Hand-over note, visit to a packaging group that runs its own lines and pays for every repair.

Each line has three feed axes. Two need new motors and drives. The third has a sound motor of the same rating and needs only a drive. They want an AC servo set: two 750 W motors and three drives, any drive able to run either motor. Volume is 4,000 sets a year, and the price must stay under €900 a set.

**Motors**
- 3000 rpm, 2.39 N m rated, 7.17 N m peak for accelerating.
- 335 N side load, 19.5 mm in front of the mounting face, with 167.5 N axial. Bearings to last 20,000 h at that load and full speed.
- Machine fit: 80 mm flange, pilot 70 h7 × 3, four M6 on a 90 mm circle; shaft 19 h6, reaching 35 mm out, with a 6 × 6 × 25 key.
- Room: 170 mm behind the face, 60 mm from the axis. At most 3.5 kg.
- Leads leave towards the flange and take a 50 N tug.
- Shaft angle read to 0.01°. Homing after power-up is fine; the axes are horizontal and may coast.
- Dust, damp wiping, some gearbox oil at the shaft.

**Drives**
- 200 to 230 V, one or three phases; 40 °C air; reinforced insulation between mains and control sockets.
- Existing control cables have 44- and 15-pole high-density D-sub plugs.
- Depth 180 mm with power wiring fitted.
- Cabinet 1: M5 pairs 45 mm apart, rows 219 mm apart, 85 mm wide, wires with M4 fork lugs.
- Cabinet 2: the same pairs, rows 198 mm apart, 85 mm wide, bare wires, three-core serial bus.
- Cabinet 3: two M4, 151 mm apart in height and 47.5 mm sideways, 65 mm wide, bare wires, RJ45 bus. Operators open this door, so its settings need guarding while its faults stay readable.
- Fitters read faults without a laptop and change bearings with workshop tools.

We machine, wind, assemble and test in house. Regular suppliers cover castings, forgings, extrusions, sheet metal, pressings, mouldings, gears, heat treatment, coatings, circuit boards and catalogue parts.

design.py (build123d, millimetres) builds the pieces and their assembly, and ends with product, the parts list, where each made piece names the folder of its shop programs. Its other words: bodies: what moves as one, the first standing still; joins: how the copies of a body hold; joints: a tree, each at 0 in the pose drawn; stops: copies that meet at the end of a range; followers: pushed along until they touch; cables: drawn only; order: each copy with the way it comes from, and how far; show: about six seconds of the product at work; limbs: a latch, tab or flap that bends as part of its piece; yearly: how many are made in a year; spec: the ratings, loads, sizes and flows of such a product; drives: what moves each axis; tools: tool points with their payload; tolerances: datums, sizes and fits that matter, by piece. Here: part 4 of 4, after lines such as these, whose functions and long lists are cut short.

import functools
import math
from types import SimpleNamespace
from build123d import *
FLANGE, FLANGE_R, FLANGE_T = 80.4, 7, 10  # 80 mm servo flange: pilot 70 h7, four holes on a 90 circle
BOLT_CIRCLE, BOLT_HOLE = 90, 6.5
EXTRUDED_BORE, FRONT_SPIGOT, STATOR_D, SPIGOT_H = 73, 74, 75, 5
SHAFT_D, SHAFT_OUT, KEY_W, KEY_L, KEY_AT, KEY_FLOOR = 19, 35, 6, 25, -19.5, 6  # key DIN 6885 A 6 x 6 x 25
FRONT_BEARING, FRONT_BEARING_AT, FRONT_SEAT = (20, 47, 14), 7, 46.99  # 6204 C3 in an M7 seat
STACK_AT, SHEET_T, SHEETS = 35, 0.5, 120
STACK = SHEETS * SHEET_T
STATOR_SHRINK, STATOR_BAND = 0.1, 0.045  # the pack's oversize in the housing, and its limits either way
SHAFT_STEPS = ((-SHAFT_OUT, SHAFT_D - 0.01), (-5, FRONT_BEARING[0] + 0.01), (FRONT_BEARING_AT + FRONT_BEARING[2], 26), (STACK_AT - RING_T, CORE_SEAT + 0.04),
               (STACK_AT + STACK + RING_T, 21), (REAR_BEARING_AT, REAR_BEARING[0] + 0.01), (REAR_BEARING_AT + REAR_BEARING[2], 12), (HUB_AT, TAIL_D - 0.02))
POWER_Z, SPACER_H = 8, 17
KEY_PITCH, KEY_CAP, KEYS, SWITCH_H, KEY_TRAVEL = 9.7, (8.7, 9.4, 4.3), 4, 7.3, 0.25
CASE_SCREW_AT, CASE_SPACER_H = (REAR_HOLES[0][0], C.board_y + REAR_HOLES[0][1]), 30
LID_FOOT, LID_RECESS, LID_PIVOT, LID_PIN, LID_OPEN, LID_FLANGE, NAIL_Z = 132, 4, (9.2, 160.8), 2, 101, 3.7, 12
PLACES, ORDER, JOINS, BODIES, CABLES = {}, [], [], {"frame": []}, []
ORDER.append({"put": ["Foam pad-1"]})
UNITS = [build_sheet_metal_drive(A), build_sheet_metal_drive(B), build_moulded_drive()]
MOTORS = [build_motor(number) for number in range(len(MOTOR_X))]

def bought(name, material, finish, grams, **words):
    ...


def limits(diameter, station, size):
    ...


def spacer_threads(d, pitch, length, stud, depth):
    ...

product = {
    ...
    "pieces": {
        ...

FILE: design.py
        "Long spacer": bought("male-female hexagon standoff M3 x 17 + 6, 5.5 across flats, brass", "brass", "brass", 3.8, threads=spacer_threads(3, 0.5, SPACER_H, 6, 6)),
        "Case spacer": bought("brass hexagon standoff, male-female, M3 x 30 + 6, 5.5 across flats", "brass", "brass", 6.6, threads=spacer_threads(3, 0.5, CASE_SPACER_H, 6, 6)),
        "Jack screw": bought("D-sub jack screw 4-40 UNC", "brass", "nickel", 0.8, threads=spacer_threads(2.84, 0.635, 4.8, 4.8, 4)),
        "Clinch standoff": {"bought": "STANDOFF M3x8"},
        "Board screw": {"bought": "ISO7045 M3x6"},
        "Tab screw": {"bought": "ISO10642 M3x6"},
        "Toothed washer": bought("serrated lock washer M3, DIN 6798 A, 3.2 x 6 x 0.4", "spring steel", "blackened steel", 0.05),
        "Case screw": {"bought": "ISO7045 M3x6", "finish": "blackened steel"},
        "Device screw": {"bought": "ISO7045 M3x10"},
        "Plug screw": {"bought": "ISO7045 M2x8"},
        "Display screw": {"bought": "TAPPING 2.2x6.5"},
        "Earth terminal screw": {"bought": "ISO7045 M4x6", "finish": "nickel"},
        "Earth washer": {"bought": "ISO7089 M4", "finish": "nickel"},
        "Lid pin": bought("knurled hinge pin 2 x 4, for plastics", "steel", "blackened steel", 0.1),
        "Foam pad": bought("EPE packing foam, 15 thick", "foam", "white plastic", 8, prop=True),
    },
    "bodies": BODIES,
    "joins": JOINS,
    "tolerances": {"Stator lamination": limits(STATOR_D + STATOR_SHRINK, SHEET_T / 2, [-STATOR_BAND, STATOR_BAND]),
                   "Housing": limits(STATOR_D, STACK_AT - FLANGE_T + STACK / 2, "JS7"),
                   "Front flange": limits(FRONT_SEAT, FRONT_BEARING_AT + FRONT_BEARING[2] / 2, [-0.015, 0.01]),  # 47 M7
                   "Shaft": limits(SHAFT_STEPS[0][1], KEY_AT, [-0.003, 0.01])},  # 19 h6
    "joints": [*[{"name": f"shaft {motor.unit.name}", "type": "hinge", "on": "frame", "moves": motor.rotor, "at": motor.unit.point(0, 0, FRONT_BEARING_AT), "axis": [0, 1, 0]} for motor in MOTORS],
               *UNITS[2].joints, *[key for unit in UNITS for key in unit.keys]],
    "stops": [{"joint": "lid", "at": LID_OPEN, "between": ["Lid-1", "Bezel-1"]}, {"joint": "lid", "at": 0, "between": ["Lid-1", "Bezel-1"]}],
    "limbs": UNITS[2].fingers,
    "followers": [{"joint": finger["name"], "between": [finger["name"], "Lid-1"], "toward": -1} for finger in UNITS[2].fingers],
    "drives": [*[{"joint": f"shaft {motor.unit.name}", "by": [motor.coil, motor.magnet], "rated": 2.39, "peak": 7.17, "speed": 18000, "brake": False} for motor in MOTORS],
               {"joint": "fan", "by": UNITS[2].fan, "rated": 0.0003, "peak": 0.0006, "speed": 36000, "brake": False}],
    "tools": [{"on": motor.shaft, "at": motor.unit.point(0, 0, KEY_AT), "payload_kg": 34} for motor in MOTORS],
    "cables": CABLES,
    "order": ORDER,  # the stator goes into a heated housing, and the leads are threaded through the cover before it is closed
    "show": [{"move": {"lid": LID_OPEN}, "seconds": 0.8}, {"move": {"key A1": KEY_TRAVEL, "key B1": KEY_TRAVEL, "key C1": KEY_TRAVEL}, "seconds": 0.3}, {"move": {"key A1": 0, "key B1": 0, "key C1": 0}, "seconds": 0.3},
             {"move": {"shaft 1": 720, "shaft 2": -720, "fan": 1080}, "seconds": 2.2}, {"move": {"shaft 1": 450, "shaft 2": -540, "fan": 1440}, "seconds": 1},
             {"move": {"shaft 1": 360, "shaft 2": -360, "fan": 2160, "lid": 0}, "seconds": 1.4}],
    "spec": {"grams": 9800,  # estimated: 2.9 kg a motor, and 1.6, 1.5 and 0.9 kg for the drives
             "volts": 230, "watts": 750,
             "mates": [[motor.flange, f"PCD {BOLT_CIRCLE}"] for motor in MOTORS],
             "loads": [load for motor in MOTORS for load in ({"on": motor.shaft, "newtons": 335, "way": [0, 0, -1], "at": motor.unit.point(0, 0, KEY_AT)},
                                                             {"on": motor.shaft, "newtons": 167.5, "way": [0, 1, 0], "at": motor.unit.point(0, 0, KEY_AT)}, {"joint": f"shaft {motor.unit.name}", "newton_metres": 7.17})]},
}
